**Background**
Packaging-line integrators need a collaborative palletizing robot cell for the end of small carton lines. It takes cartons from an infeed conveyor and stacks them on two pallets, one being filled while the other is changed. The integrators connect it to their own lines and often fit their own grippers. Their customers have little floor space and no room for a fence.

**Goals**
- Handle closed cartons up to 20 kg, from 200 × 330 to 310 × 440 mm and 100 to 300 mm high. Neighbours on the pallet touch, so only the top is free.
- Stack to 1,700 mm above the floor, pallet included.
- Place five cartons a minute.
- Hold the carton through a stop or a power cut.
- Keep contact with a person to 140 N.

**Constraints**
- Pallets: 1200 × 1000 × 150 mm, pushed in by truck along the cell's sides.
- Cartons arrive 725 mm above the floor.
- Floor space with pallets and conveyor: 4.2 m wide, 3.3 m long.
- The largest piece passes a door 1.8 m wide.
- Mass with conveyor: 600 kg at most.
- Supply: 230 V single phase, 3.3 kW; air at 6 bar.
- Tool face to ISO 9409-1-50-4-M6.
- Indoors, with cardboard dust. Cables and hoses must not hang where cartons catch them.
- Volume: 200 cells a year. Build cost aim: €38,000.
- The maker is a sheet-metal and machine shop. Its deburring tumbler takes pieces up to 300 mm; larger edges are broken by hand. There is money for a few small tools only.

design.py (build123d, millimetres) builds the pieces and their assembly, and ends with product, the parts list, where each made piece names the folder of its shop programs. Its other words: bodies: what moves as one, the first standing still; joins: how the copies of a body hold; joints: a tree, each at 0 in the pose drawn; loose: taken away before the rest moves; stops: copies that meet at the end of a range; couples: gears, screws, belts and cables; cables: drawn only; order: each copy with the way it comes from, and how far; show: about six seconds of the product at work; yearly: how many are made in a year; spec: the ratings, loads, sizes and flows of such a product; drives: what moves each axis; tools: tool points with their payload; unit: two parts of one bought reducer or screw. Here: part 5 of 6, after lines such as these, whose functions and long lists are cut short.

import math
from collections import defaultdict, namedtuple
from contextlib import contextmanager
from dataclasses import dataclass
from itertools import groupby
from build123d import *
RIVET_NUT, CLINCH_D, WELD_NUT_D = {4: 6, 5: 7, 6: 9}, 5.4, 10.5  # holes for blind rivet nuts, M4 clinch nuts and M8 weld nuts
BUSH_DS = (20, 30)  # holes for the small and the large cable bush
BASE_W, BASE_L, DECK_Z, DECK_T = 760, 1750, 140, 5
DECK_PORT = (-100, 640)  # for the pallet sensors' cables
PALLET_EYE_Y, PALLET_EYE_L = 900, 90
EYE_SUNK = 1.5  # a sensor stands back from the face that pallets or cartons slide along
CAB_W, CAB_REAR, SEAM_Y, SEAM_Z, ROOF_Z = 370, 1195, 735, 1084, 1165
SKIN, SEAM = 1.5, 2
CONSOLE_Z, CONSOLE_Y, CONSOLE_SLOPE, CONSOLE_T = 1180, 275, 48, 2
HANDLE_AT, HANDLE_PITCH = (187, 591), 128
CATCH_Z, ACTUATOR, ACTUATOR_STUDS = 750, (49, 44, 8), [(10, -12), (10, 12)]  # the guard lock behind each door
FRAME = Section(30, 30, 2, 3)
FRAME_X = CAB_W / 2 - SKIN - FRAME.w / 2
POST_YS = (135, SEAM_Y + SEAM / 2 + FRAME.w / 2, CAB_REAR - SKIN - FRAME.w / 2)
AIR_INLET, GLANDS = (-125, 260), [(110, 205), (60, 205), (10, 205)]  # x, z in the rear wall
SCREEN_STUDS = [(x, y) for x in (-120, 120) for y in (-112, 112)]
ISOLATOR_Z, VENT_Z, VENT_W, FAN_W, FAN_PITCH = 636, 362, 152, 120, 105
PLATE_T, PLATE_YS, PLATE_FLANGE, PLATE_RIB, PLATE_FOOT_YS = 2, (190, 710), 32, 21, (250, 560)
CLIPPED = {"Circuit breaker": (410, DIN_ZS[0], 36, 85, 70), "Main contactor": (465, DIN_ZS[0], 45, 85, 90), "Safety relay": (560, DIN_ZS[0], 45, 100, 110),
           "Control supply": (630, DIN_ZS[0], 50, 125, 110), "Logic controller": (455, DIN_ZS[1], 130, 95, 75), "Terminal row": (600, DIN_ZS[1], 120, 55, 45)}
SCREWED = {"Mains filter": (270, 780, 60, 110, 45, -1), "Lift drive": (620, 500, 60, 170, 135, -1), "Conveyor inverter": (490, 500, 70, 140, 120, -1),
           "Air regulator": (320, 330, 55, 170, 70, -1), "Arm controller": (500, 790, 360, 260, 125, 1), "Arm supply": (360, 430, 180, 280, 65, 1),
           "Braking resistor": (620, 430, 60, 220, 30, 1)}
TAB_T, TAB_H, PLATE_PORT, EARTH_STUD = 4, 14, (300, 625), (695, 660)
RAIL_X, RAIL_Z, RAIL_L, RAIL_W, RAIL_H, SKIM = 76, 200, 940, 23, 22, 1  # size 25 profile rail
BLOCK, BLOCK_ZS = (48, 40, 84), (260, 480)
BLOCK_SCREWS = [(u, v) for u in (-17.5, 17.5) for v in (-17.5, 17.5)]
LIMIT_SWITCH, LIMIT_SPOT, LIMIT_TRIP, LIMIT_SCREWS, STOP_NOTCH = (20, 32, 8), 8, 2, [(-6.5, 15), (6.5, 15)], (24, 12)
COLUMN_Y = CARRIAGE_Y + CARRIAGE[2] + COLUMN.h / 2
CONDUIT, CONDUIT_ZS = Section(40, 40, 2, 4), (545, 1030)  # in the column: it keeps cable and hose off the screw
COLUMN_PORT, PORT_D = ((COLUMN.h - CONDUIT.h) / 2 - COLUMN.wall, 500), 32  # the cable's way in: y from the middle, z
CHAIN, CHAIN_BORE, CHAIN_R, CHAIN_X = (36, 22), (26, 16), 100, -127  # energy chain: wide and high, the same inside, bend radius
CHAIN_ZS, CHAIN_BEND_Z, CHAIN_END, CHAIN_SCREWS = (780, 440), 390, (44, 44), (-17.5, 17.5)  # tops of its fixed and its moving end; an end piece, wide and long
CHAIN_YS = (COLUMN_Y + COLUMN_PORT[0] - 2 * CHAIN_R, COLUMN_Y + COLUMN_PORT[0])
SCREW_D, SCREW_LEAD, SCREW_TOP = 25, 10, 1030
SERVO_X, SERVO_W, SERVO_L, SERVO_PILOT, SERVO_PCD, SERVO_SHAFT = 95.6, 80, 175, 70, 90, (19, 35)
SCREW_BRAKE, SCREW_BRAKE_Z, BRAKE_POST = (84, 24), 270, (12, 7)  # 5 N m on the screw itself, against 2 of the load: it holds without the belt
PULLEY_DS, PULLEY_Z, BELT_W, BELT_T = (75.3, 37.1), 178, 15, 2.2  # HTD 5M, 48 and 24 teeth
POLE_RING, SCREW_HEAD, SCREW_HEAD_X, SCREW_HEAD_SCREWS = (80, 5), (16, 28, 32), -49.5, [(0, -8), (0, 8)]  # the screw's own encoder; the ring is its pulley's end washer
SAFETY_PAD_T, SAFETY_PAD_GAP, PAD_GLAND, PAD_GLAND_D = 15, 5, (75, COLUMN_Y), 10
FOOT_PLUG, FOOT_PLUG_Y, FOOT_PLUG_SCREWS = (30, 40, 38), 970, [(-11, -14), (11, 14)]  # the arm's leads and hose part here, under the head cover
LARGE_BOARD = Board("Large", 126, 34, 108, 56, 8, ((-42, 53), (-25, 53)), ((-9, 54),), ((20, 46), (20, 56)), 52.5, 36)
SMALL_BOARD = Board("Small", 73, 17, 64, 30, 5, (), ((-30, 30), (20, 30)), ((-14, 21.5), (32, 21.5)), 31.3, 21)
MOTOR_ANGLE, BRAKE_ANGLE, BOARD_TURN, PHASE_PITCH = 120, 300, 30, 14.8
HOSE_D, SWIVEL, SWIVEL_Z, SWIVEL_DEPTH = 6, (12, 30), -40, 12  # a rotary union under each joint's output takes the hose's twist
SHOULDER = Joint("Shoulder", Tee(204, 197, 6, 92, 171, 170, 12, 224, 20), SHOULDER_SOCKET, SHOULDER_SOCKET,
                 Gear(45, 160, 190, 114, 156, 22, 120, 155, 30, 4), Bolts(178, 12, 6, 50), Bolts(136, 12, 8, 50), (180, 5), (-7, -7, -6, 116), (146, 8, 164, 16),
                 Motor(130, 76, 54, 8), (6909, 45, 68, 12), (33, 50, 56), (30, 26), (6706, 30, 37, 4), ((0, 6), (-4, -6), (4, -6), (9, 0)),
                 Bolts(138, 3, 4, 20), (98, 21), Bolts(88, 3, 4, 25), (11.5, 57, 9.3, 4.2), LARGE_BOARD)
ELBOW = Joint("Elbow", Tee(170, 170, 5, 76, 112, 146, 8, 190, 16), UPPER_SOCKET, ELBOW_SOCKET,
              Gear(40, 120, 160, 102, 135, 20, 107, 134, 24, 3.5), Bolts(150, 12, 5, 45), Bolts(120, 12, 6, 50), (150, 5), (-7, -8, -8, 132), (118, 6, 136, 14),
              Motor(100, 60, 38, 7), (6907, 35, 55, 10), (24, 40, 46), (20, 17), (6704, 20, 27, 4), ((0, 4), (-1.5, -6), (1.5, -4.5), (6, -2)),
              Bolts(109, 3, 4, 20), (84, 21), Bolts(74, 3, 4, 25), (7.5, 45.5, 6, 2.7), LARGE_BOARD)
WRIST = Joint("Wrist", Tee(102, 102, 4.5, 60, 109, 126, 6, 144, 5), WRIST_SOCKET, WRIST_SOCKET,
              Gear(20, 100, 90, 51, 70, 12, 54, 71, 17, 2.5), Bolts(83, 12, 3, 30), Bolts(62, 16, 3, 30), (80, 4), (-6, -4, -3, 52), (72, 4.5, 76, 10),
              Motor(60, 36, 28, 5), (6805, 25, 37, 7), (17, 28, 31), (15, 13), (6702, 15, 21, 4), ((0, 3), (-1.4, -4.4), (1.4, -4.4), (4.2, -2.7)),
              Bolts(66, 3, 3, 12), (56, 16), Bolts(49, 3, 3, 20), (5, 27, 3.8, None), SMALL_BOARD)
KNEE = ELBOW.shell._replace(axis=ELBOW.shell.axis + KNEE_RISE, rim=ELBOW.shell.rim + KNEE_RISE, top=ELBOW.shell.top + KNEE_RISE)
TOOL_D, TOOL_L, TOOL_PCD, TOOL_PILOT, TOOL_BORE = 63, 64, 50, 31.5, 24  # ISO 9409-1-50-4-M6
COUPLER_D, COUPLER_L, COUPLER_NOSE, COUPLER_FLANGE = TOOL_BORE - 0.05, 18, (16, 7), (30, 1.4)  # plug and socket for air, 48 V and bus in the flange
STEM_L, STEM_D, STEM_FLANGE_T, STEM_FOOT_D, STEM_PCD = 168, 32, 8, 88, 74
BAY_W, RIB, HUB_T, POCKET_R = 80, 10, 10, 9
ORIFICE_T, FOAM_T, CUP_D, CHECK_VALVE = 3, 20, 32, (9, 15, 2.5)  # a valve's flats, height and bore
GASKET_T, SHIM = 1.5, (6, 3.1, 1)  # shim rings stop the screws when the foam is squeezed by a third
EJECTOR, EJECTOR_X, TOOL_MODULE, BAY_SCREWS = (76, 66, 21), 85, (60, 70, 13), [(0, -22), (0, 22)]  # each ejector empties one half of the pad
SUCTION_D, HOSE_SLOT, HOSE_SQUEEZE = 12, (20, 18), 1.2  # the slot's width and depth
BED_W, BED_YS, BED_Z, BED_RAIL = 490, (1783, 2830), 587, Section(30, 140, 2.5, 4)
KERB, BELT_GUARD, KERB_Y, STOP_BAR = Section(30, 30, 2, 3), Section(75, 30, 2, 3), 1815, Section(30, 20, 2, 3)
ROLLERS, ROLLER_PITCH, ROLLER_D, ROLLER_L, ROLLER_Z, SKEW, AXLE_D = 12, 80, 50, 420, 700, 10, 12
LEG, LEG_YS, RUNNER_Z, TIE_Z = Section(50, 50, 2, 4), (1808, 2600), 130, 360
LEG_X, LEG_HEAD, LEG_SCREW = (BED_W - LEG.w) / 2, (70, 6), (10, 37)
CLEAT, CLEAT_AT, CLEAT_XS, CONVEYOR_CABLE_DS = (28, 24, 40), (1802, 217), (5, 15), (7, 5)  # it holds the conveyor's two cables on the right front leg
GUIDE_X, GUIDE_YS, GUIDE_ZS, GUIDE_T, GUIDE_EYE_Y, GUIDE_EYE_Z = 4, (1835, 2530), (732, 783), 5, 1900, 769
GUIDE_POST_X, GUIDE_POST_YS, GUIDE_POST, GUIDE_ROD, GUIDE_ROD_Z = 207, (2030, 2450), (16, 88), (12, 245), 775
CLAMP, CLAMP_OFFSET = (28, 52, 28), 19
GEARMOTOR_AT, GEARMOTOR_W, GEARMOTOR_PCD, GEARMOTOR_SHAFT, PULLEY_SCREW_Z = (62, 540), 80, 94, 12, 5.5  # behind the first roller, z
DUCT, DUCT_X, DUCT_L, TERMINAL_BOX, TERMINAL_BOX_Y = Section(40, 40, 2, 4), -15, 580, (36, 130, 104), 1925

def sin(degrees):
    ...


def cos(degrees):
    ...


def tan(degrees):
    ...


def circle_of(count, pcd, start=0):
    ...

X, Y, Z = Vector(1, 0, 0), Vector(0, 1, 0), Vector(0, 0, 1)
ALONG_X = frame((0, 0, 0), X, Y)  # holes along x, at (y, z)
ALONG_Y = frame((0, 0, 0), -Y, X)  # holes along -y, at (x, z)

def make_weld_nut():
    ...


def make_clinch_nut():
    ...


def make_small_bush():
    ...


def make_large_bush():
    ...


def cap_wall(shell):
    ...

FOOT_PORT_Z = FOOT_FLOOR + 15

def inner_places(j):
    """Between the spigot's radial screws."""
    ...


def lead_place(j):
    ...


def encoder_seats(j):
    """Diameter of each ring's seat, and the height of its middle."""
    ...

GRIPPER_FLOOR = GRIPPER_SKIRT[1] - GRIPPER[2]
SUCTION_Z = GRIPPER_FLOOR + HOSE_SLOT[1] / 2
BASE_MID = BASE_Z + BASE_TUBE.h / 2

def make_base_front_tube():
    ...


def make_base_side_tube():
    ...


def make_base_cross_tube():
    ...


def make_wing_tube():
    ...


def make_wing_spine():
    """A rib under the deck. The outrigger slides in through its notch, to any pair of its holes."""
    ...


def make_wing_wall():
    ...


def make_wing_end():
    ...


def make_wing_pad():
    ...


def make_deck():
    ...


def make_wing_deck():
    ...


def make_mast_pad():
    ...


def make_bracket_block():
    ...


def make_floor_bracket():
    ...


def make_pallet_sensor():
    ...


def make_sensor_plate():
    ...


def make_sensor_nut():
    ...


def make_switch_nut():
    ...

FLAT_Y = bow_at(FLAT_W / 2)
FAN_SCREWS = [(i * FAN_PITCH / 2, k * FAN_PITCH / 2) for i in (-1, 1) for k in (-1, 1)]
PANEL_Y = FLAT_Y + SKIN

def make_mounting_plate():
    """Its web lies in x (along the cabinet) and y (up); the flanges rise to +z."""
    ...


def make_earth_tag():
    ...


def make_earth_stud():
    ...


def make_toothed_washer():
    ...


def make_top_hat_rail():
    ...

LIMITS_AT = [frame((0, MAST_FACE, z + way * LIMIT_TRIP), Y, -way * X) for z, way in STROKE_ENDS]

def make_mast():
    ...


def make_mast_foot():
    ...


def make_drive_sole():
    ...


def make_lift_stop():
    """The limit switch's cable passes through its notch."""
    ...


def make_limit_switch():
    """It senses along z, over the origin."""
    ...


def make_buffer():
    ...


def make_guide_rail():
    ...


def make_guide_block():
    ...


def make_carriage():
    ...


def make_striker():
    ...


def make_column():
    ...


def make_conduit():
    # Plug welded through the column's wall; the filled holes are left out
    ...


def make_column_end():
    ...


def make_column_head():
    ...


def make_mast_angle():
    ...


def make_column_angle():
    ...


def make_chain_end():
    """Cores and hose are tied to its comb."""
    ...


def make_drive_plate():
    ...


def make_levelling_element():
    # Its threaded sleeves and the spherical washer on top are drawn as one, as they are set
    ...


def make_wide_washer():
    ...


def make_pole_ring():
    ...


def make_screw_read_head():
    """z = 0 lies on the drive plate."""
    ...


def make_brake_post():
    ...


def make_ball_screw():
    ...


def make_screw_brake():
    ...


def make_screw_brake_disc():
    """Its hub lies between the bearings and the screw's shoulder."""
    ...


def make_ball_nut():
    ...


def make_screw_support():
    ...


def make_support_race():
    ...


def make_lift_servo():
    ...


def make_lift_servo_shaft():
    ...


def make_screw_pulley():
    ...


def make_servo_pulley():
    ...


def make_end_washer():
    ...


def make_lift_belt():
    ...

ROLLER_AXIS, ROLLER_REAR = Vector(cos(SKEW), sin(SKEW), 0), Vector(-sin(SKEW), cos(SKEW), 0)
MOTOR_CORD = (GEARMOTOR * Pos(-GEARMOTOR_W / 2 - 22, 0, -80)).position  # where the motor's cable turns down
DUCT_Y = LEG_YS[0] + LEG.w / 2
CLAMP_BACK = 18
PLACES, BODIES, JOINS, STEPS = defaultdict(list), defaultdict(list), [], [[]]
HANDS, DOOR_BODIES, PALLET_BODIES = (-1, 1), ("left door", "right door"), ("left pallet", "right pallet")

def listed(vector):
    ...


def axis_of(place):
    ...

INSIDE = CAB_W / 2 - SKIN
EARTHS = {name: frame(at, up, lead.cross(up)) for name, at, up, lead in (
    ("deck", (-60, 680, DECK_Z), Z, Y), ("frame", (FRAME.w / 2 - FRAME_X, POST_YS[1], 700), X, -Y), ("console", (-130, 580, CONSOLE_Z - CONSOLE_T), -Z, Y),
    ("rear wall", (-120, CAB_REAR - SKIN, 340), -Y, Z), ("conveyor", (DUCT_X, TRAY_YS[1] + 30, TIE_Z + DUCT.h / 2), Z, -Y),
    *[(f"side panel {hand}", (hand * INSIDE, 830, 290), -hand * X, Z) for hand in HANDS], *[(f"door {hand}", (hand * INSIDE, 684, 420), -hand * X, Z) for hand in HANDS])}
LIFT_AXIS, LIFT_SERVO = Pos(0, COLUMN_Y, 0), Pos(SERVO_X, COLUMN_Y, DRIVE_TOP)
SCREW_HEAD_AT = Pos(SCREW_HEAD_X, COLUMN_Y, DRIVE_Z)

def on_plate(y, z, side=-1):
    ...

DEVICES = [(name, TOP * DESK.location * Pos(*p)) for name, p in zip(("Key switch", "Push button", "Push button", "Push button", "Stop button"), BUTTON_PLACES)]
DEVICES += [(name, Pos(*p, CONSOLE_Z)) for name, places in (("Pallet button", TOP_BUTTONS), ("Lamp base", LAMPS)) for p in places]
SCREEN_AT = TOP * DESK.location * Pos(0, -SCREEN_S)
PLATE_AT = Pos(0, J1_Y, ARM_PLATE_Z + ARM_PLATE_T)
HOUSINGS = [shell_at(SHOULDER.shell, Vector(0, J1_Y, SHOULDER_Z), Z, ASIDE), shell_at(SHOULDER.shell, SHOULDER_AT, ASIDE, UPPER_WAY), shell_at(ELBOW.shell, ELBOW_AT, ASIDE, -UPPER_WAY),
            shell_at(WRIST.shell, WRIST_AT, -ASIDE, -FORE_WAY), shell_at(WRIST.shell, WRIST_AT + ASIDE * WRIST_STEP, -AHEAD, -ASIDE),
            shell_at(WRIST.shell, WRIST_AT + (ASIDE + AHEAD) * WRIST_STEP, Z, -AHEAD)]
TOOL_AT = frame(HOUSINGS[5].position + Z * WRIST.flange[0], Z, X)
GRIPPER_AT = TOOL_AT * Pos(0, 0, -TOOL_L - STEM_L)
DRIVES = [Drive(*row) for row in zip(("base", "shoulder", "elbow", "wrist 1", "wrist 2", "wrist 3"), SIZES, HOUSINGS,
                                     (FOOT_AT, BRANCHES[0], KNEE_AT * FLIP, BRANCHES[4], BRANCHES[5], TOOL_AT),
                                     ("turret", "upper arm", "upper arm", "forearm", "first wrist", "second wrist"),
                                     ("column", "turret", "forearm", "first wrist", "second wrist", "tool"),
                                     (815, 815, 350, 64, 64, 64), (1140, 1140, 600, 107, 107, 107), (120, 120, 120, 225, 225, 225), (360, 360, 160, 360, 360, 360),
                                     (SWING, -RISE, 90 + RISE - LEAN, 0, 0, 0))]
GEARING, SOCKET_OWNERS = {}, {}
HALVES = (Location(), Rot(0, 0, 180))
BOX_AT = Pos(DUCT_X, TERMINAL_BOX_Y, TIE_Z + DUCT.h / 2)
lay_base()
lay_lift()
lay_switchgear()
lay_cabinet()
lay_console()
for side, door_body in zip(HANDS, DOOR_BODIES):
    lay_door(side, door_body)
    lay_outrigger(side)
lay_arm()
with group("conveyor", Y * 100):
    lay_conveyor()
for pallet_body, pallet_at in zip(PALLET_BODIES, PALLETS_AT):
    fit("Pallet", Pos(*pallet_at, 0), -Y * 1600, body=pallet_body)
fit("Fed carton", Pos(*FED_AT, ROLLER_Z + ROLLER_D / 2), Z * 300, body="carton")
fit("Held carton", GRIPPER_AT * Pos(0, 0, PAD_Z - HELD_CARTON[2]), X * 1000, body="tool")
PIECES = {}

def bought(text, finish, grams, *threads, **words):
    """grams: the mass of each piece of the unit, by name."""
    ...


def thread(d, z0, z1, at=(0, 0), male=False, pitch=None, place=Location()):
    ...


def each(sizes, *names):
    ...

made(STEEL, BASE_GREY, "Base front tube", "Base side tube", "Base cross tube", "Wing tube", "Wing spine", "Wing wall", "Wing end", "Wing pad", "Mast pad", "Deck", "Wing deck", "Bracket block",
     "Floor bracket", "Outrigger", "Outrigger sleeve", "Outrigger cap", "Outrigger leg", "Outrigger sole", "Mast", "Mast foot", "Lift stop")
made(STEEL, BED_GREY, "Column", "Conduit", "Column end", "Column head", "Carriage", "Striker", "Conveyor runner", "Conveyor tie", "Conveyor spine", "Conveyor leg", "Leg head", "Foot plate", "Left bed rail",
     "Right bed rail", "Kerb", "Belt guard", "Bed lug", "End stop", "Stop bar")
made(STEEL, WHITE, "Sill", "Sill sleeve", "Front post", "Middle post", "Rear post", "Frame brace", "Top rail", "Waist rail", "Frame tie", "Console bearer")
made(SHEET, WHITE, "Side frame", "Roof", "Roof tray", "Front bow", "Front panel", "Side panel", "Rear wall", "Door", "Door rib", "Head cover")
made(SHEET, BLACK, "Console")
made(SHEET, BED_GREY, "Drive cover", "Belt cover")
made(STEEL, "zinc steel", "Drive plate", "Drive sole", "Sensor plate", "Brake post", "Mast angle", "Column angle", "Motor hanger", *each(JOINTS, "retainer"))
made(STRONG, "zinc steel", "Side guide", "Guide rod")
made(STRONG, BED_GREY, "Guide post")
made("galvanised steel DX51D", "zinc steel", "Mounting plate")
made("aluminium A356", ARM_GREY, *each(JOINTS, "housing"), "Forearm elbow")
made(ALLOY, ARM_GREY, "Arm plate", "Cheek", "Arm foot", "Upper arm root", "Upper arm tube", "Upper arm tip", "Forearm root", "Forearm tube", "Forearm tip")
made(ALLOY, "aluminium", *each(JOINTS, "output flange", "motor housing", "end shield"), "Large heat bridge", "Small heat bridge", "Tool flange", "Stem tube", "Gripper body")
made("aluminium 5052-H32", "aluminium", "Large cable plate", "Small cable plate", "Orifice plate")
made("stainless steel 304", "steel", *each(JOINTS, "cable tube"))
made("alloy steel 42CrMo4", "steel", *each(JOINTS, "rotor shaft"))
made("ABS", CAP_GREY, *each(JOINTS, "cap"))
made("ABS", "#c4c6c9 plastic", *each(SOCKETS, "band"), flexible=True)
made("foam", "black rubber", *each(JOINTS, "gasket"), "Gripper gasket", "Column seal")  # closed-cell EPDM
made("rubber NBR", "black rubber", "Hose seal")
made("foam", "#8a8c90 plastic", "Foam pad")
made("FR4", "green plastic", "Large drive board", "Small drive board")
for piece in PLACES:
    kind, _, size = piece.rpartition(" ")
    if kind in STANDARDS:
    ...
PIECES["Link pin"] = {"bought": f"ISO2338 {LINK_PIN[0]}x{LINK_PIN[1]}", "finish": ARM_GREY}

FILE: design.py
# Each motor is wound so that it gives 43 V between its phases at the joint's top speed (3220, 2420 and 3790 rpm), under the 48 V of the rail. Currents are rms.
CATALOGUE = {SHOULDER: ("1850 W, 6.6 N m and 43 A at 2700 rpm, 0.155 N m/A, 60 A peak", 10, (2300, 600), (1100, 600, 1400, 1750, 2050), (850, 120), (45, 85, 3, 5)),
             ELBOW: ("875 W, 3.8 N m and 18.5 A at 2200 rpm, 0.205 N m/A, 32 A peak", 6, (950, 260), (920, 320, 950, 1000, 1100), (600, 80), (25, 50, 2, 4)),
             WRIST: ("335 W, 1 N m and 7.7 A at 3200 rpm, 0.13 N m/A, 13 A peak", 1.5, (250, 65), (130, 70, 160, 210, 240), (220, 35), (8, 14, 1.3, 2.2))}
for size, (motor, holding, motor_grams, gear_grams, brake_grams, ring_grams) in CATALOGUE.items():
    def parts(grams, *names):
        return dict(zip(each([size], *names), grams))
    bought(f"frameless motor {size.motor.od} x {size.motor.length}, 48 V {motor}", "copper", parts(motor_grams, "stator", "rotor"))
    bought(f"strain wave reducer, hollow, size {size.gear.size}, {size.gear.ratio}:1, with crossed roller bearing", "steel",
           parts(gear_grams, "wave generator", "flexspline", "circular spline", "roller inner ring", "roller outer ring"))
    PIECES[f"{size.name} roller inner ring"]["threads"] = [thread(size.inner.m, size.z_ring, size.z_brim - 3, p) for p in inner_places(size)]
    bought(f"spring-applied brake 48 V 12 W, {holding} N m", "blackened steel", parts(brake_grams, "brake", "brake disc"))
    bought(f"sealed thin-section ball bearing {size.tube_bearing[0]}, clearance C3", "steel", parts(ring_grams[2:], "tube bearing inner", "tube bearing outer"))
    bought("BEARING 6805" if size is WRIST else f"sealed ball bearing {size.bearing[0]}", "steel", parts(ring_grams, "bearing inner", "bearing outer"))
    bought(f"wave spring {size.bearing[2] - 1} x {size.bearing[2] - 6}, free height 2.5", "steel", parts([2], "wave spring"))
    bought(f"shaft seal {size.seal[0]} x {size.gear.od} x {size.seal[1]}", "black rubber", parts([size.gear.od // 6], "lip seal"), material="rubber NBR")
    bought(f"shaft seal {size.tube[0]} x {size.nose} x {size.tube_seal}", "black rubber", parts([size.nose // 8], "tube seal"), material="rubber FKM")
    bought(f"flanged cable bush for a {size.tube[1]} mm bore", "black rubber", parts([0.5], "tube bush"), material="TPU")
    bought(f"silicone sleeve for a {size.lead[2]} mm lead", "red rubber", parts([0.3], "lead sleeve"), material="silicone")
    for name, (bore, z) in encoder_seats(size).items():
        bought(f"magnetic encoder ring {size.board.ring} x {bore:.0f}, with set screw hole", "blackened steel", parts([round((size.board.ring ** 2 - bore ** 2) / 35)], name),
               thread(3, bore / 2, size.board.ring / 2, (0, z), place=ALONG_X))
for size in (LARGE_BOARD, SMALL_BOARD):
    bought(f"magnetic encoder read head {size.head} x {size.head}, 3.3 V, absolute", "black plastic", {f"{size.name} read head": size.head / 25})
    bought("thermal pad of dispensed gap filler, 5 W/m K", "#b9a7c9 plastic", {f"{size.name} thermal pad": size.d ** 2 // 2000}, material="silicone")

bought("socket cap screw M3 x 8 with an O-ring under its head", "steel", {"Sealing screw": 0.8}, thread(3, 0, -8, male=True))

bought("profile rail guide, size 25: rail 940 long and block", "steel", {"Guide rail": 3000, "Guide block": 510})
PIECES["Guide block"]["threads"] = [thread(6, -BLOCK[1], 8 - BLOCK[1], p, place=ALONG_Y) for p in BLOCK_SCREWS]
bought(f"ball screw {SCREW_D} x {SCREW_LEAD} with flanged nut, end machined", "steel", {"Ball screw": 3000, "Ball nut": 550})
PIECES["Ball screw"]["threads"] = [thread(6, PULLEY_Z - 1, PULLEY_Z + 15)]
bought("spring-applied brake 24 V 20 W, 5 N m, keyed hub", "blackened steel", {"Screw brake": 700, "Screw brake disc": 130})
bought("end piece with tie comb, for an energy chain 26 x 16 inside, R100", "black plastic", {"Chain end": 25}, *[thread(4, 0, -12, (u, 0)) for u in CHAIN_SCREWS])
bought("shaft end washer 28 x 6.4 x 3", "zinc steel", {"End washer": 14})
bought("magnetic pole ring 80 x 5, for a 6 mm screw", "blackened steel", {"Pole ring": 150})
bought("magnetic encoder read head, 24 V, incremental, two channels", "black plastic", {"Screw read head": 35}, *[thread(4, 0, -12, p) for p in SCREW_HEAD_SCREWS])
bought("levelling element with spherical washer, 32 across, 43 to 63 high, 65 kN, for an M8 screw", "zinc steel", {"Levelling element": 200})
bought("thick washer DIN 7349 M8", "zinc steel", {"Wide washer": 9})
bought("fixed bearing unit FK20", "blackened steel", {"Screw support": 900, "Support race": 250})
bought("servo motor 80 mm, 230 V 750 W, 2.4 N m, with brake and encoder", "black paint", {"Lift servo": 3200, "Lift servo shaft": 300})
PIECES["Lift servo shaft"]["threads"] = [thread(6, -SERVO_SHAFT[1], 16 - SERVO_SHAFT[1])]
bought("timing pulley HTD 5M, 48 teeth, keyed", "aluminium", {"Screw pulley": 220})
bought("timing pulley HTD 5M, 24 teeth, keyed", "steel", {"Servo pulley": 150})
bought("timing belt HTD 375-5M-15", "black rubber", {"Lift belt": 20}, material="rubber")
bought("polyurethane buffer 30 x 15, M8 x 20", "black rubber", {"Buffer": 28}, thread(8, 0, -20, male=True), material="TPU")
bought("inductive proximity sensor 32 x 20 x 8, 24 V, range 5 mm, normally closed", "yellow plastic", {"Limit switch": 20})
bought("lock nut M12 x 1", "brass", {"Switch nut": 3}, thread(12, 0, 4, pitch=1))
bought("photoelectric sensor M18, 24 V, diffuse, with plug", "black plastic", {"Pallet sensor": 60}, thread(18, 0, -PALLET_EYE_L, male=True, pitch=1))
bought("lock nut M18 x 1", "brass", {"Sensor nut": 7}, thread(18, 0, 4, pitch=1))
bought("photoelectric sensor M12, 24 V, diffuse", "chrome", {"Carton sensor": 25}, thread(12, 0, -45, male=True, pitch=1))
bought("pressure-sensitive safety pad, ISO 13856-3, 24 V, two channels, cut to shape", "black rubber", {"Safety pad": 350})
bought("hybrid plug and socket: two contacts 70 A, bus pair, air 6 mm", "#a9adb2 paint", {"Foot plug": 110})
bought("rotary union, push-in, for 6 mm air hose", "brass", {"Hose swivel": 14})
for piece in ("Tool socket", "Tool plug"):
    bought(f"hybrid {piece.lower()} 24 mm: 48 V 20 A, bus pair, air 6 mm", "black plastic", {piece: 15})

bought("ring terminal M4, for the earth wire", "brass", {"Earth tag": 2})
bought("toothed lock washer DIN 6797 A 4.3", "steel", {"Toothed washer": 0.1})
bought("weld nut DIN 929 M8", "steel", {"Weld nut": 6}, thread(8, -1, 6.5))
bought("earth stud M4 x 10, welded, kept bare of coat", "steel", {"Earth stud": 1.2}, thread(4, 1, 10, male=True))
PIECES["Clinch nut"] = {"bought": "CLINCH M4"}
for size in RIVET_NUT:
    bought(f"blind rivet nut M{size}, flush head", "zinc steel", {f"Rivet nut M{size}": size - 3}, thread(size, -4, -2 * size - 2))
for piece, size in zip(("Small bush", "Large bush", "Stem bush"), (*BUSH_DS, TOOL_BORE)):
    bought(f"push-in cable grommet for a {size} mm hole", "black rubber", {piece: size / 20}, material="rubber EPDM")
bought("top-hat rail EN 60715, 35 x 7.5", "zinc steel", {"Top-hat rail": 110})
for piece, text, weight in (("Circuit breaker", "circuit breaker with 30 mA residual current trip, two poles, 230 V C20", 240), ("Main contactor", "safety contactor 230 V 25 A, coil 24 V", 480),
                            ("Safety relay", "safety relay, configurable, two channels, 24 V 5 W, with instant and delayed outputs and an enabling input", 330), ("Control supply", "power supply 230 V to 24 V 240 W", 750),
                            ("Logic controller", "logic controller 24 V 8 W, 32 inputs and outputs", 450), ("Terminal row", "row of spring terminals with earth terminals and fuses", 300),
                            ("Mains filter", "mains filter 230 V 20 A", 450),
                            ("Lift drive", "servo drive 230 V 750 W with safe stop, torque off, limited speed and direction, two safe brake outputs, and inputs for a second encoder and two limit switches", 1400),
                            ("Conveyor inverter", "frequency inverter 230 V 200 W", 900), ("Air regulator", "filter regulator with pressure switch, G1/4", 550),
                            ("Arm controller", "robot controller 48 V 60 A with 63 A fuse, safety inputs, safe tilt limit, two-channel 48 V cut-off, brake chopper and a 24 to 48 V 100 W step-up for the brake release", 7500), ("Arm supply", "power supply 230 V to 48 V 3000 W with fan", 3800),
                            ("Braking resistor", "braking resistor 2 ohm 300 W with thermal cut-out", 700)):
    bought(text, "#b8bcc0 plastic" if piece in CLIPPED else "aluminium", {piece: weight})
bought("touch panel 12.1 inch, 24 V 20 W", "#10244a plastic", {"Touch screen": 1900}, *[thread(4, 0, -9, p, male=True) for p in SCREEN_STUDS])
for piece, text, colour, weight in (("Key switch", "key switch 22 mm, 24 V", "chrome", 70), ("Push button", "push button 22 mm, 24 V", "#e4e4e4 plastic", 45),
                                    ("Pallet button", "push button 22 mm, 24 V, flush", "chrome", 45), ("Stop button", "emergency stop button 22 mm, two contacts", "#d3221e plastic", 80),
                                    ("Isolator", "main switch, two poles, 230 V 25 A, 22 mm fixing", "#c4201c plastic", 180), ("Lamp base", "dome lamp 24 V 2 W, 22 mm fixing", "#202124 plastic", 50)):
    bought(text, colour, {piece: weight}, thread(22, 0, -14, male=True, pitch=1.5))
bought("dome lamp 24 V 2 W, 22 mm fixing", "white plastic", {"Lamp dome": 15})
bought("ring nut M22 x 1.5", "black plastic", {"Panel nut": 4}, thread(22, 0, 5, pitch=1.5))
bought("lock nut M16 x 1.5", "brass", {"Gland nut": 5}, thread(16, 0, 4, pitch=1.5))
bought("cable gland M16 x 1.5, for 5 to 10 mm", "black plastic", {"Cable gland": 9}, thread(16, 0, -8, male=True, pitch=1.5))
bought("bulkhead air plug M16 x 1.5", "brass", {"Air inlet": 50}, thread(16, 0, -14, male=True, pitch=1.5))
bought("louvred filter grille for a 120 mm fan, with brass inserts", "#b4b6ba plastic", {"Vent grille": 130}, *[thread(4, 0, 6, p) for p in FAN_SCREWS])
bought("fan 120 mm, 24 V 5 W", "black plastic", {"Fan": 160})
bought("bar handle, 128 centres, M5", "aluminium", {"Door handle": 50}, *[thread(5, 0, 12, (0, way * HANDLE_PITCH / 2)) for way in HANDS])
bought("piano hinge, 800 long", "steel", {"Hinge post leaf": 200, "Hinge door leaf": 170})
bought("magnetic guard lock with safety switch, 24 V 6 W, two channels: 500 N while powered, 30 N without", "black plastic", {"Door catch": 70})
bought("coded armature for the guard lock", "zinc steel", {"Door actuator": 110})
bought("weld stud M4 x 14", "steel", {"Door stud": 1.6}, thread(4, 1, 14, male=True))
bought("weld stud M5 x 10 on a collar 10 x 28", "steel", {"Weld stud": 19}, thread(5, FRAME.w - FRAME.wall, 38, male=True))
bought("weld boss M5, 12 x 24", "steel", {"Weld boss": 19}, thread(5, 0, 15))

for piece, text, weight in (("Ejector", "multistage vacuum ejector, three nozzles: 250 l/min free, 75 l/min at 0.3 bar, on 80 l/min of air at 3.5 bar", 130),
                            ("Tool module", "valve module with CAN, 48 V 5 W: suction valve normally open, blow-off valve normally shut, two vacuum switches", 90)):
    bought(text, "black plastic", {piece: weight}, *[thread(3, 0, 10, p) for p in BAY_SCREWS])
bought("vacuum check valve M5, with sealed thread: shuts at 12 l/min, then passes 0.5", "aluminium", {"Check valve": 2.5}, thread(5, 0, -ORIFICE_T, male=True))
bought("shim ring DIN 988 3 x 6 x 1", "steel", {"Shim ring": 0.2})
for piece, size in (("Flat tube plug", STOP_BAR), ("Small tube plug", KERB), ("Large tube plug", LEG)):
    bought(f"ribbed end plug for {size.w} x {size.h} x {size.wall} tube", "black plastic", {piece: size.w * size.h // 200})
bought("self-adhesive cleat for two cables", "black plastic", {"Cable cleat": 20})
bought("levelling foot M16, 100 across, with anchor holes", "chrome", {"Levelling foot": 480}, thread(16, 30, RUNNER_Z, male=True))
bought("conveyor roller 50 x 420 with two grooves, bearings and sprung axle", "chrome", {"Roller": 900, "Roller axle": 390})
bought("round belt 5 mm, endless, for 80 mm centres", "green plastic", {"Roller belt": 7}, material="TPU")
bought("round belting 5 mm, cut for 170 mm centres and welded in place", "green plastic", {"Drive belt": 11}, material="TPU")
bought("gear motor 80 mm, three-phase 230 V 120 W, 15:1", "grey paint", {"Gear motor": 3050, "Gear motor shaft": 150})
PIECES["Gear motor"]["threads"] = [thread(5, 0, 14, p) for p in circle_of(4, GEARMOTOR_PCD, 45)]
bought("round-belt pulley 50, keyed", "aluminium", {"Drive pulley": 80})
PIECES["Drive pulley"]["threads"] = [thread(4, -GEARMOTOR_SHAFT / 2, -ROLLER_D / 2, (0, PULLEY_SCREW_Z), place=ALONG_Y)]
bought("terminal box with cable glands", "#a9adb2 paint", {"Terminal box": 350})
bought("cross clamp 16 x 12", "aluminium", {"Cross clamp": 80}, thread(6, GUIDE_ROD[0] / 2, CLAMP[2] / 2, (0, -CLAMP_OFFSET)), thread(6, -CLAMP_BACK, -GUIDE_POST[0] / 2, place=ALONG_Y))
bought("clamp lever M6 x 12", "black plastic", {"Clamp lever": 35}, thread(6, 0, 12, male=True))
bought("pallet 1200 x 1000", "#c99f7d paint", {"Pallet": 22000}, prop=True)
bought("carton 330 x 200 x 195", "#dfb59a paint", {"Fed carton": 5000}, prop=True)
bought("carton 440 x 310 x 200", "#a39e7f paint", {"Held carton": 10000}, prop=True)


# ================================================================ Cables and hoses

# Rails:  mains 230 V 20 A: gland, isolator, breaker, filter, terminal row. Switched 230 V, behind two contactors: arm supply (13 A), lift drive (4 A), conveyor inverter (1 A).
#         48 V 62 A from the arm supply, by way of the arm controller, which limits it to 60 A, fuses it at 63 A and has the braking resistor: single cores of 10 mm2 through
#         the energy chain and the foot plug to J1, J2 and J3, lug on lug on each board's 85 A terminals. Behind a 20 A fuse on J3's board: cores of 2.5 mm2 with XT30
#         plugs to J4, J5, J6 and the tool socket. A twisted pair beside them carries the bus. Lugs and plugs pass the cable tubes before their slit bushes go in; the
#         fine-stranded cores lie loose, with 30 mm to spare in each joint, and wind round the hose as it turns.
#         24 V 10 A from the control supply, fused in the terminal row, stays on: relay, controllers, screen, lamps, fan, sensors, guard locks.
#         The arm controller holds the arm to what the other loads leave of the 3.3 kW.
# Loads:  each joint's motor, brake and two encoders hang on its own board. J1, J2: 43 A, 60 A peak, 6 mm2 a phase; J3: 18.5 A, 32 A peak, 2.5 mm2; large board 60 A.
#         Wrists: 7.7 A, 13 A peak, two cores of 0.5 mm2 and two pins a phase; small board 13 A. The tool plug feeds the tool module with its valves and vacuum switches;
#         without power the ejectors go on sucking, so a stop drops no carton. Lift servo with brake and encoder, the screw's brake, the screw's encoder and both limit
#         switches: lift drive. Gear motor: inverter, through the terminal box. Pallet and carton sensors, buttons, lamps, fan and screen: logic controller.
# Stop:   stop button, guard locks and safety pad: safety relay, two channels. It tells lift drive, arm controller and logic controller at once, and the axes brake. After
#         0.5 s it takes the lift's torque off, drops both its brakes, has the arm controller cut the 48 V, which sets the six brakes, and opens the contactors.
#         If the pad has tripped, the lift drive is first held to its safe direction, upward, and backs off 100 mm; its torque goes off after that, within 1.5 s.
#         The lift drive compares its two encoders all the time. If they part by 1 mm of lift, the belt has failed: it drops the screw's brake, and the column is
#         held within 25 mm. The guard locks hold the doors until the isolator is off.
# Tilt:   the arm controller keeps the pad within 10 degrees of level, unless both vacuum switches report it empty. Only the rescue key overrides this.
# Rescue: key and first button are the safety relay's enabling input. While the key is turned and the button held, it closes the contactors whatever the pad says, and
#         the screen moves one axis at a time under power: a joint at 3 degrees a second, the lift at 20 mm/s and upward only. Each motor takes the weight before its
#         brake opens. If the drives have failed, the arm controller steps the 24 V rail up to 48 V, 100 W, for boards and brakes alone. J1, which bears no weight, and
#         the wrists are then freed to be pushed by hand. Every board shorts its motor's windings before it lifts the brake, so that J2 and J3 sink at under 5 degrees a
#         second with the rated carton; their brakes open for 0.1 s at each press, which lowers the tool by 15 mm at most.

CABLES = []
HEAVY_D, LIGHT_D, PAIR_D, TOOL_CABLE_D, BEND = 6, 2.7, 2, 5, 3.05  # cores of 10 and 2.5 mm2
POWER, SIGNAL, EARTH, AIR = "black rubber", "grey plastic", "green plastic", "blue plastic"
HOSE, PLUS, RETURN, BUS = LEADS = range(4)
PARTING = (None,)  # between two lengths of hose
LEAD_FINISHES = (AIR, "red plastic", POWER, SIGNAL)
BUNDLE = [Vector(*corner) * 3.2 for corner in ((-1, -1, 1), (1, 1, 1), (1, -1, -1), (-1, 1, -1))]  # two by two, whichever way they run


def cable(d, finish, *legs):
    """legs: (body, corner, corner, ...). Each corner is rounded to a little over three diameters, or to a radius that follows its coordinates."""
    corners = [(body, Vector(*p[:3]), p[3] if len(p) > 3 else BEND * d) for body, *points in legs for p in map(tuple, points)]
    ways = [(b[1] - a[1]).normalized() for a, b in zip(corners, corners[1:])]
    through = [(*corners[0][:2], ways[0])]
    for (body, p, radius), before, after in zip(corners[1:], ways, ways[1:]):
        cut = radius * tan(before.get_angle(after) / 2)
        through += [(body, p - before * cut, before), (body, p + after * cut, after)] if cut > 0.5 else [(body, p, after)]
    through.append((*corners[-1][:2], ways[-1]))
    CABLES.append({"d": d, "finish": finish, "through": [[body, listed(p), listed(way)] for body, p, way in through]})


def wire(d, finish, *corners):
    cable(d, finish, ("frame", *corners))


def within(at, *points):
    return [(at * Pos(*p)).position for p in points]


def backward(legs):
    return [(body, *points[::-1]) for body, *points in legs[::-1]]


def polar(angle, radius):
    return radius * cos(angle), radius * sin(angle)


def lead_d(lead, heavy):
    return {HOSE: HOSE_D, BUS: PAIR_D}.get(lead, HEAVY_D if heavy else LIGHT_D)


def plug_of(board, lead, heavy, side):
    """Where a lead ends on a board: angle, radius. side: 0 for those from the tube, 1 for those from the branch."""
    if lead == BUS:
        return board.bus[side]
    if heavy:
        return board.lugs[lead - PLUS]
    angle, radius = board.sockets[side]
    return angle + math.degrees((-2.5 if lead == PLUS else 2.5) / radius), radius


def under_cap(j, lead, heavy):
    return j.z_plate + 7 if lead == BUS else j.shell.top - cap_wall(j.shell) - 1 - lead_d(lead, heavy) / 2


def tube_way(d, lead):
    """In from a joint's output and up its cable tube. The hose parts in its swivel and runs on; the others plug into the board."""
    j, heavy = d.j, d.j is SHOULDER
    top = under_cap(j, lead, heavy)
    rise = [(d.driven, *within(d.at, (*j.loom[lead], SWIVEL_Z - 6))), (d.body, *within(d.at, (*j.loom[lead], top)))]
    if lead == HOSE:
        below, above = ((d.driven, *within(d.at, (*j.loom[HOSE], SWIVEL_Z + z))) for z in (SWIVEL_DEPTH, SWIVEL[1] - SWIVEL_DEPTH))
        return [rise[0], below, PARTING, above, rise[1]]
    plug = polar(*plug_of(j.board, lead, heavy, 0))
    return rise + [(d.body, *within(d.at, (*plug, top), (*plug, j.z_board + 8)))]


def branch_way(d, lead):
    """From the board over its rim, down past the motor and out by the branch."""
    j, heavy = d.j, d.j is not WRIST
    top, gap, level = under_cap(j, lead, heavy), (max(j.can[0], j.board.d) + j.shell.d) / 4 - j.shell.wall / 2, j.shell.axis + 10 * heavy
    if lead == HOSE:
        lane = (gap, j.loom[HOSE][1])
        points = [(*lane, top)]
    else:
        angle, radius = plug_of(j.board, lead, heavy, 1)
        plug, lane = polar(angle, radius), polar(angle + 26 * (not heavy), gap)
        points = [(*plug, j.z_board + 11), (*lane, j.z_board + 11)] if heavy and lead != BUS else [(*plug, j.z_board + 8), (*plug, top), (*lane, top)]
    link = [(j.shell.reach, 0.3 * lane[1], j.shell.axis + 5 * (lead == HOSE))] if d in DRIVES[1:4] else []
    return [(d.body, *within(d.at, *points, (*lane, level), *link))]


PORT_Z = PLATE_AT.position.Z + FOOT_PORT_Z


def up_the_chain(aside):
    """From above the energy chain, through it."""
    bend = [(*(Vector(CHAIN_X, y, CHAIN_BEND_Z - CHAIN_R) + aside), CHAIN_R - 1) for y in CHAIN_YS]
    return [("frame", Vector(CHAIN_X, CHAIN_YS[0], FEED_Z) + aside, bend[0]), ("column", bend[1], Vector(CHAIN_X, CHAIN_YS[1], COLUMN_PORT[1]) + aside)]


COLUMN_WAY = [Vector(0, y, z) for y, z in ((CHAIN_YS[1], COLUMN_PORT[1]), (CHAIN_YS[1], CONDUIT_ZS[1] + 5), (COLUMN_Y, CONDUIT_ZS[1] + 95), (COLUMN_Y, PORT_Z))]


def up_the_column(lead):
    """Through the energy chain, the column and its head, to the foot plug."""
    return [*up_the_chain(BUNDLE[lead]), ("column", *(p + BUNDLE[lead] for p in (*COLUMN_WAY, Vector(0, FOOT_PLUG_Y + FOOT_PLUG[1] / 2, PORT_Z))))]


FEED_Z, BAY_Z, PAD_LANE = 960, GRIPPER_FLOOR + 5, 9  # the safety pad's cable runs beside the bundle

def through_the_arm(lead):
    """The arm's seven stretches: from the foot plug to J1, from joint to joint, and on to the tool socket."""
    (a1, b1), (a2, b2), *outer = ((tube_way(d, lead), branch_way(d, lead)) for d in DRIVES)
    (a3, b3), (a4, b4), (a5, b5), (a6, b6) = ((backward(a), backward(b)) for a, b in outer)
    start, under = Vector(0, FOOT_PLUG_Y - FOOT_PLUG[1] / 2, PORT_Z) + BUNDLE[lead], a1[0][1]
    foot = [("column", start, at_level(under, start.Z))]
    knee = [("forearm", *within(HOUSINGS[2], (*ELBOW.loom[lead], ELBOW.flange[0] - KNEE.axis)))]
    socket = [("tool", at_level(a6[-1][1], TOOL_AT.position.Z + 6 - TOOL_L + COUPLER_L))]
    return [foot + a1[1:], b1 + a2, b2 + b3, a3 + knee + b4, a4 + b5, a5 + b6, a6[:-1] + socket]


def terminal(name, end, along=0, depth=30):
    """A point on the top (end 1) or bottom (-1) of a unit on the mounting plate."""
    y, z, _, h, *rest = {**CLIPPED, **SCREWED}[name]
    return Vector(depth * (rest[1] if name in SCREWED else -1), y + along, z + end * h / 2)


def at_level(p, z):
    return Vector(p.X, p.Y, z)


def link(d, finish, a, b, lane):
    wire(d, finish, a, at_level(a, lane), at_level(b, lane), b)


def across(d, finish, a, b, offset, aside=0):
    """From the bottom of a unit, through the hole in the plate, to a unit on its other side."""
    y, z = PLATE_PORT[0] + aside, PLATE_PORT[1] + offset
    wire(d, finish, a, at_level(a, z), (a.X, y, z), (b.X, y, z), at_level(b, z), b)


def wire_arm():
    # The energy chain's links are drawn as one round duct
    ends = [(CHAIN_X, y, z - CHAIN_END[1]) for y, z in zip(CHAIN_YS, CHAIN_ZS)]
    bend = [(CHAIN_X, y, CHAIN_BEND_Z - CHAIN_R, CHAIN_R - 1) for y in CHAIN_YS]
    cable(CHAIN[1], "black plastic", ("frame", ends[0], bend[0]), ("column", bend[1], ends[1]))
    for lead in LEADS[PLUS:]:
        feed, aside = terminal("Arm controller", 1, 150, 60), BUNDLE[lead]
        run = [at_level(feed + aside, feed.Z), *(Vector(x, y, FEED_Z) + aside for x, y in ((feed.X, feed.Y), (feed.X, 750), (CHAIN_X, 750)))]
        for k, legs in enumerate([[("frame", *run), *up_the_column(lead)], *through_the_arm(lead)]):
            cable(lead_d(lead, k < 4), LEAD_FINISHES[lead], *legs)
    outlet, inlet, (x, _, z) = terminal("Air regulator", 1), terminal("Air regulator", -1), Vector(CHAIN_X, 0, FEED_Z) + BUNDLE[HOSE]
    cable(HOSE_D, AIR, ("frame", outlet, at_level(outlet, 450), (-146, outlet.Y, 450), (-146, 790, 450), (-146, 790, z - 100), (x, 790, z)), *up_the_column(HOSE))
    for parted, legs in groupby((leg for legs in through_the_arm(HOSE) for leg in legs), lambda leg: leg == PARTING):
        if not parted:
            cable(HOSE_D, AIR, *legs)
    for d, finish, side in zip((TOOL_CABLE_D, HOSE_D), (POWER, AIR), (-4, 4)):  # down the stem, into the tool module
        cable(d, finish, ("tool", *within(GRIPPER_AT, (0, side, STEM_L + 3 - COUPLER_L), (0, side, GRIPPER_FLOOR - SHIM[2] + TOOL_MODULE[2]))))
    x, z = AIR_INLET
    wire(8, AIR, (x, CAB_REAR - 26, z), (x, 720, z), (x, 600, 200), (x, inlet.Y, 200), at_level(inlet, 200), inlet)
    for turn in HALVES:  # each ejector's suction hose, its air, and the hose for blow-off and vacuum switch
        cable(SUCTION_D, AIR, ("tool", *within(GRIPPER_AT * turn, *[(EJECTOR_X, y, SUCTION_Z) for y in (EJECTOR[1] / 2, BAY_W / 2 + RIB + 2)])))
        for d, y in ((HOSE_D, -12), (4, 12)):
            cable(d, AIR, ("tool", *within(GRIPPER_AT * turn, (TOOL_MODULE[0] / 2, y, BAY_Z), (EJECTOR_X - EJECTOR[0] / 2, y, BAY_Z))))
    for d in DRIVES:
        j, (motor,), brake = d.j, lead_place(d.j), polar(BRAKE_ANGLE, d.j.board.brake)
        cable(2, "red plastic", (d.body, *within(d.at, (*brake, j.z_brake + j.brake[1]), (*brake, j.z_board))))
        if j is WRIST:
            cable(j.lead[2], POWER, (d.body, *within(d.at, (*motor, j.z_shield - 1), (*motor, j.z_brake + 4), (*polar(MOTOR_ANGLE, j.board.motor), j.z_board))))
            continue
        for k in (-1, 0, 1):  # each phase passes the board's rim to its terminal
            core, lug = j.lead[3], Vector(j.board.motor, k * PHASE_PITCH)
            start, lane = Vector(j.lead[1], 0) + Vector(*polar(120 * k, 0.59 * core)), lug.normalized() * (j.board.d / 2 + core + 1)
            points = ((start, j.z_shield - 1), (start, j.z_brake + 6), (lane, j.z_board - 9), (lane, j.z_board + 11), (lug, j.z_board + 11))
            cable(core, POWER, (d.body, *within(d.at * Rot(0, 0, MOTOR_ANGLE), *(at_level(p, z) for p, z in points))))


def wire_panel():
    top, middle, low, second = 1050, 860, 665, CLIPPED["Main contactor"][2] + 2
    row, logic = "Terminal row", "Logic controller"
    switch, breaker, (x, z) = Vector(0, FLAT_Y + 55, ISOLATOR_Z), terminal("Circuit breaker", 1), GLANDS[0]
    wire(9, POWER, (x, 1600, DECK_Z + 4.6), (x, 1330, DECK_Z + 4.6), (x, 1255, z), (x, 1140, z), (135, 1140, 610), (135, 150, 610), (4, 150, ISOLATOR_Z), switch + Vector(4, 0, 0))
    wire(7, POWER, switch - Vector(5, 0, 0), (-5, 125, ISOLATOR_Z), (-90, 170, 800), (-90, 330, top), at_level(breaker, top), breaker)
    for d, finish, a, b, lane in (
            (7, POWER, ("Circuit breaker", -1), ("Mains filter", 1), 880), (7, POWER, ("Mains filter", -1), (row, -1, -52, 20), low + 20),
            (7, POWER, (row, 1, -52, 20), ("Main contactor", -1), middle), (7, POWER, ("Main contactor", 1, -5), ("Main contactor", 1, second - 5), top),
            (7, POWER, ("Main contactor", -1, second), (row, 1, -20, 20), middle + 12), (5, POWER, (row, 1, -5, 20), ("Control supply", -1, 15), middle),
            (5, "red plastic", ("Control supply", -1, -15, 60), (row, 1, 50, 20), middle - 12), (4, SIGNAL, (row, 1, 30, 20), ("Safety relay", -1, 0, 50), middle - 24),
            (4, SIGNAL, (row, 1, 15, 12), (logic, 1, 55, 12), middle - 30), (3, SIGNAL, ("Safety relay", 1, -5, 50), ("Main contactor", 1, 10, 50), top + 10),
            (3, SIGNAL, ("Safety relay", 1, 5, 60), ("Main contactor", 1, second + 10, 60), top), (6, POWER, (row, -1, 52, 20), ("Lift drive", 1, -10, 60), low),
            (6, POWER, (row, -1, -10, 20), ("Conveyor inverter", 1, 15, 60), low), (4, SIGNAL, (logic, -1, 55, 45), ("Lift drive", 1, -10, 90), low - 20),
            (4, SIGNAL, (logic, -1, 45, 45), ("Conveyor inverter", 1, -15, 90), low - 20), (5, "yellow plastic", ("Safety relay", -1, 15, 70), ("Lift drive", 1, 15, 122), middle + 15),
            (3, SIGNAL, ("Safety relay", -1, -16, 30), (logic, 1, 45, 25), middle - 20)):
        link(d, finish, terminal(*a), terminal(*b), lane)
    across(7, POWER, terminal(row, -1, -35, 20), terminal("Arm supply", 1, 20), -8)
    across(5, SIGNAL, terminal(logic, -1, 35, 45), terminal("Arm controller", -1, -130, 45), 1)
    across(4, SIGNAL, terminal(row, -1, 10, 28), terminal("Arm controller", -1, -110, 28), 9)
    across(5, "yellow plastic", terminal("Safety relay", -1, -14, 62), terminal("Arm controller", -1, -150, 80), 1, 8)
    link(9, POWER, terminal("Arm supply", 1, 60), terminal("Arm controller", -1, 0), 615)
    link(5, POWER, terminal("Arm controller", -1, 170, 20), terminal("Braking resistor", 1, 0, 20), 615)
    link(3, EARTH, terminal(row, -1, 30, 12), *within(on_plate(*EARTH_STUD), (0, 16, 2.5)), EARTH_STUD[1] + 40)


def wire_earth():
    """A lead from each stud to the earth terminals. Those of the doors hang in a bow beside the hinge."""
    behind = PLATE_YS[1] + 14
    ways = {"deck": [(EARTHS["deck"].position.X, behind, DECK_Z + 3.5)], "frame": [], "console": [(-130, 640, CONSOLE_Z - CONSOLE_T - 3.5), (-130, 640, 1080), (-130, behind, 1000)],
            "rear wall": [(-120, CAB_REAR - SKIN - 3.5, 400), (-165, 1140, 400), (-165, 800, 400), (-120, 770, 400), (-120, behind, 400)],
            **{f"side panel {hand}": [(hand * (INSIDE - 3.5), 830, 335), (hand * 140, 830, 335), (hand * 140, behind, 335)] for hand in HANDS},
            **{f"door {hand}": [(hand * 120, 690, 560), (hand * 145, behind, 610)] for hand in HANDS}}
    for k, (name, corners) in enumerate(ways.items()):
        end, lane = terminal("Terminal row", -1, 47 - 4 * k, 29), 718 - 4 * k
        start, bend = within(EARTHS[name], (0, 16, 3.5), (0, 27, 3.5))
        last = Vector(corners[-1]) if corners else bend
        run = [*corners, *([at_level(last, lane)] if corners else []), (end.X, last.Y, lane), at_level(end, lane), end]
        if name.startswith("door"):
            cable(3, EARTH, (DOOR_BODIES[start.X > 0], start, bend + Z * 20), ("frame", *run))
        else:
            wire(3, EARTH, start, *([] if corners else [bend]), *run)
    start, end = *within(EARTHS["conveyor"], (0, 16, 3.5)), *within(BOX_AT, (0, TERMINAL_BOX[1] / 2, 40))
    wire(3, EARTH, start, at_level(end + Y * 40, start.Z), end + Y * 40, end)


def wire_station():
    logic = "Logic controller"
    ends = [(at * Pos(0, 0, -24 if name == "Lamp base" else -42), name) for name, at in DEVICES] + [(SCREEN_AT * Pos(-60, 0, -40), "Touch screen")]
    for k, (at, name) in enumerate(ends):
        start, bend = within(at, (0, 0, 0), (0, 0, -25 if at.position.Y < CONSOLE_Y else -90))
        end, lane = (terminal("Safety relay", 1, 4 * k - 16, 20), 1075) if name == "Stop button" or k < 2 else (terminal(logic, 1, 9 * k - 58, 40), 890 - 4 * k)
        wire(4, SIGNAL, start, bend, (bend.X, 160, 890 - 4 * k), (-80 - 5 * k, 175, 860), (-80 - 5 * k, 360, lane), at_level(end, lane), end)

    def sensor(k, *corners):
        end = terminal(logic, -1, 7 * k - 60, 40)
        wire(4, SIGNAL, *corners, (-110, end.Y, corners[-1][2]), (-110, end.Y, 690), at_level(end, 690), end)

    for hand in HANDS:
        start, end = Vector(hand * (FRAME_X - 3), POST_YS[0] + FRAME.w / 2 + 6, CATCH_Z + 22), terminal("Safety relay", 1, 5 * hand, 35)
        wire(4, SIGNAL, start, at_level(start, 850), (-60, start.Y, 880 + 3 * hand), (-60, 330, 1065 + 3 * hand), at_level(end, 1065 + 3 * hand), end)
    sensor(0, (0, PANEL_Y + 12, VENT_Z + FAN_W / 2), (0, PANEL_Y + 12, 470), (-110, 120, 470))
    for hand in HANDS:  # 200 mm of spare cable in the bay let each sensor be drawn out to its plug
        x, y = DECK_PORT
        sensor(1 + (hand > 0), (hand * (BASE_W / 2 - EYE_SUNK - PALLET_EYE_L - 6), PALLET_EYE_Y, BASE_MID), (hand * 250, PALLET_EYE_Y, BASE_MID), (hand * 3, 830, BASE_MID), (hand * 3, y + hand * 4, BASE_MID),
               (x, y + hand * 4, BASE_MID), (x, y + hand * 4, 230 + hand * 4))

    def to_lift_drive(k, *corners):
        end, last, lane = terminal("Lift drive", -1, 10 * k - 10, 40), Vector(corners[-1]), 320 + 10 * k
        wire(4, SIGNAL, *corners, at_level(last, lane), (end.X, last.Y, lane), at_level(end, lane), end)

    low, high = ((at * Pos(0, LIMIT_SWITCH[1] - LIMIT_SPOT, LIMIT_SWITCH[2] / 2)).position for at in LIMITS_AT)
    (head,), under, over = within(SCREW_HEAD_AT, (-SCREW_HEAD[0] / 2, 0, -14)), RAIL_Z - 12, RAIL_Z + RAIL_L + 4
    to_lift_drive(0, head, (-121, head.Y, head.Z), (-121, 760, head.Z))
    to_lift_drive(1, low, at_level(low, under), (-113, low.Y, under), (-113, 768, under))
    to_lift_drive(2, high, at_level(high, over), (-113, high.Y, over), (-113, 778, over))
    start, x = terminal("Safety relay", 1, 16, 70), CHAIN_X + PAD_LANE
    chain, rise = up_the_chain(X * PAD_LANE), [p + Vector(PAD_LANE, 0, PAD_LANE) for p in COLUMN_WAY]
    cable(4, "yellow plastic", ("frame", start, at_level(start, 1040), (start.X, 768, 1040), (x, 768, 1040), (x, CHAIN_YS[0], 1040)), chain[0],
          ("column", chain[1][1], (x, CHAIN_YS[1], rise[0].Z), *rise, (*PAD_GLAND, rise[-1].Z), (*PAD_GLAND, PLATE_AT.position.Z + 2)))
    start, z = terminal("Lift drive", -1, 0, 110), SCREW_BRAKE_Z + SCREW_BRAKE[1] / 2
    wire(4, POWER, start, at_level(start, z), (start.X, 778, z), (147, 778, z), (147, 1115, z), (0, 1115, z), (0, COLUMN_Y + SCREW_BRAKE[0] / 2, z))
    for d, finish, along in ((7, POWER, 12), (5, "orange plastic", -12)):
        start, (end,) = terminal("Lift drive", -1, along, 70), within(LIFT_SERVO, (0, along, SERVO_L))
        z = 380 - along
        wire(d, finish, start, at_level(start, z), (start.X, 750, z), (125, 750, z), (125, 800, 450), (125 + 25, end.Y, 450), at_level(end, 450), end)
    box, leg = BOX_AT * Pos(TERMINAL_BOX[0] / 2, 0, 40), Vector(LEG_X - LEG.w / 2, DUCT_Y + 5, 0)
    wire(7, POWER, MOTOR_CORD + ROLLER_REAR * 22, MOTOR_CORD, at_level(MOTOR_CORD, box.position.Z), *within(box, (0, MOTOR_CORD.Y - TERMINAL_BOX_Y, 0)))
    for (x, z), d, off, finish, along in zip(GLANDS[1:], CONVEYOR_CABLE_DS, CLEAT_XS, (POWER, SIGNAL), (0, 20)):
        start = (box * Pos(0, along, 0)).position
        out, lane, tie, lying = start + X * 24, leg.X - off, TIE_Z + along / 2, DECK_Z + d / 2 + 0.1
        run = [start, out, at_level(out, tie), (out.X, leg.Y, tie), (lane, leg.Y, tie), (lane, leg.Y, z), (lane, 1780, z), (lane, 1730, lying), (lane, 1690, lying), (x, 1640, lying),
               (x, 1330, lying), (x, 1255, z), (x, 1140, z), (x, 1140, 520 + along), (140, 1140, 520 + along), (140, 765, 520 + along)]
        if finish == POWER:
            end = terminal("Conveyor inverter", -1, 0, 90)
            wire(d, finish, *run, (end.X, 765, 520), (end.X, 765, 340), at_level(end, 340), end)
        else:
            end = terminal(logic, -1, -20, 40)
            wire(d, finish, *run, (-110, 765, 620), (-110, end.Y, 620), at_level(end, 660), end)
    eye, end = Vector(GUIDE_X + EYE_SUNK + 51, GUIDE_EYE_Y, GUIDE_EYE_Z), (box * Pos(0, 45, 20)).position
    wire(4, SIGNAL, eye, eye + X * 30, (eye.X + 30, BED_YS[0] + 40, eye.Z), (eye.X + 30, BED_YS[0] + 40, 600), (eye.X + 30, LEG_YS[0] + 35, end.Z), (eye.X + 30, end.Y, end.Z), end)


wire_arm()
wire_panel()
wire_earth()
wire_station()


# ================================================================ The product

def copies(name, piece):
    return [at * piece for at in PLACES[name]]


def hinge(name, on, moves, at, **words):
    return {"name": name, "type": "hinge", "on": on, "moves": moves, "at": listed(at.position), "axis": listed(axis_of(at)), **words}


def arm_joints(d):
    inward = d in DRIVES[:2]  # J1 and J2 stand on their outputs
    return [hinge(d.name, *((d.driven, d.body) if inward else (d.body, d.driven)), d.at, range=[-d.limit - d.pose, d.limit - d.pose]),
            hinge(f"{d.name} rotor", d.body, f"{d.name} rotor", d.at)]


def reducer(d):
    inward, (wave, flexspline, spline, *_) = d in DRIVES[:2], GEARING[d.name][2]
    return {"follows": f"{d.name} rotor", "drive": d.name, "ratio": (-1 if inward else 1) * (d.j.gear.ratio + 1), "between": [wave, flexspline if inward else spline], "unit": True}


if __name__ == "__main__":
    assembly = Compound(children=[
        *copies("Base front tube", make_base_front_tube()),  # Base front tube
        *copies("Base side tube", make_base_side_tube()),  # Base side tube
        *copies("Base cross tube", make_base_cross_tube()),  # Base cross tube
        *copies("Wing tube", make_wing_tube()),  # Wing tube
        *copies("Wing spine", make_wing_spine()),  # Wing spine
        *copies("Wing wall", make_wing_wall()),  # Wing wall
        *copies("Wing end", make_wing_end()),  # Wing end
        *copies("Mast pad", make_mast_pad()),  # Mast pad
        *copies("Deck", make_deck()),  # Deck
        *copies("Weld nut", make_weld_nut()),  # Weld nut
        *copies("Wing deck", make_wing_deck()),  # Wing deck
        *copies("Wing pad", make_wing_pad()),  # Wing pad
        *copies("Bracket block", make_bracket_block()),  # Bracket block
        *copies("Earth stud", make_earth_stud()),  # Earth stud
        *copies("Earth tag", make_earth_tag()),  # Earth tag
        *copies("Toothed washer", make_toothed_washer()),  # Toothed washer
        *copies("Small bush", make_small_bush()),  # Small bush
        *copies("Large bush", make_large_bush()),  # Large bush
        *copies("Floor bracket", make_floor_bracket()),  # Floor bracket
        *copies("Pallet sensor", make_pallet_sensor()),  # Pallet sensor
        *copies("Sensor plate", make_sensor_plate()),  # Sensor plate
        *copies("Sensor nut", make_sensor_nut()),  # Sensor nut
        *copies("Mast foot", make_mast_foot()),  # Mast foot
        *copies("Drive sole", make_drive_sole()),  # Drive sole
        *copies("Mast", make_mast()),  # Mast
        *copies("Lift stop", make_lift_stop()),  # Lift stop
        *copies("Buffer", make_buffer()),  # Buffer
        *copies("Limit switch", make_limit_switch()),  # Limit switch
        *copies("Switch nut", make_switch_nut()),  # Switch nut
        *copies("Guide rail", make_guide_rail()),  # Guide rail
        *copies("Guide block", make_guide_block()),  # Guide block
        *copies("Column", make_column()),  # Column
        *copies("Conduit", make_conduit()),  # Conduit
        *copies("Column end", make_column_end()),  # Column end
        *copies("Column head", make_column_head()),  # Column head
        *copies("Carriage", make_carriage()),  # Carriage
        *copies("Striker", make_striker()),  # Striker
        *copies("Ball screw", make_ball_screw()),  # Ball screw
        *copies("Ball nut", make_ball_nut()),  # Ball nut
        *copies("Drive plate", make_drive_plate()),  # Drive plate
        *copies("Support race", make_support_race()),  # Support race
        *copies("Screw support", make_screw_support()),  # Screw support
        *copies("Screw pulley", make_screw_pulley()),  # Screw pulley
        *copies("Levelling element", make_levelling_element()),  # Levelling element
        *copies("Wide washer", make_wide_washer()),  # Wide washer
        *copies("Pole ring", make_pole_ring()),  # Pole ring
        *copies("Screw read head", make_screw_read_head()),  # Screw read head
        *copies("Lift servo", make_lift_servo()),  # Lift servo
        *copies("Lift servo shaft", make_lift_servo_shaft()),  # Lift servo shaft
        *copies("Servo pulley", make_servo_pulley()),  # Servo pulley
        *copies("Lift belt", make_lift_belt()),  # Lift belt
        *copies("End washer", make_end_washer()),  # End washer
        *copies("Brake post", make_brake_post()),  # Brake post
        *copies("Screw brake", make_screw_brake()),  # Screw brake
        *copies("Screw brake disc", make_screw_brake_disc()),  # Screw brake disc
        *copies("Mast angle", make_mast_angle()),  # Mast angle
        *copies("Column angle", make_column_angle()),  # Column angle
        *copies("Chain end", make_chain_end()),  # Chain end
        *copies("Mounting plate", make_mounting_plate()),  # Mounting plate
        *copies("Clinch nut", make_clinch_nut()),  # Clinch nut
        *copies("Top-hat rail", make_top_hat_rail()),  # Top-hat rail
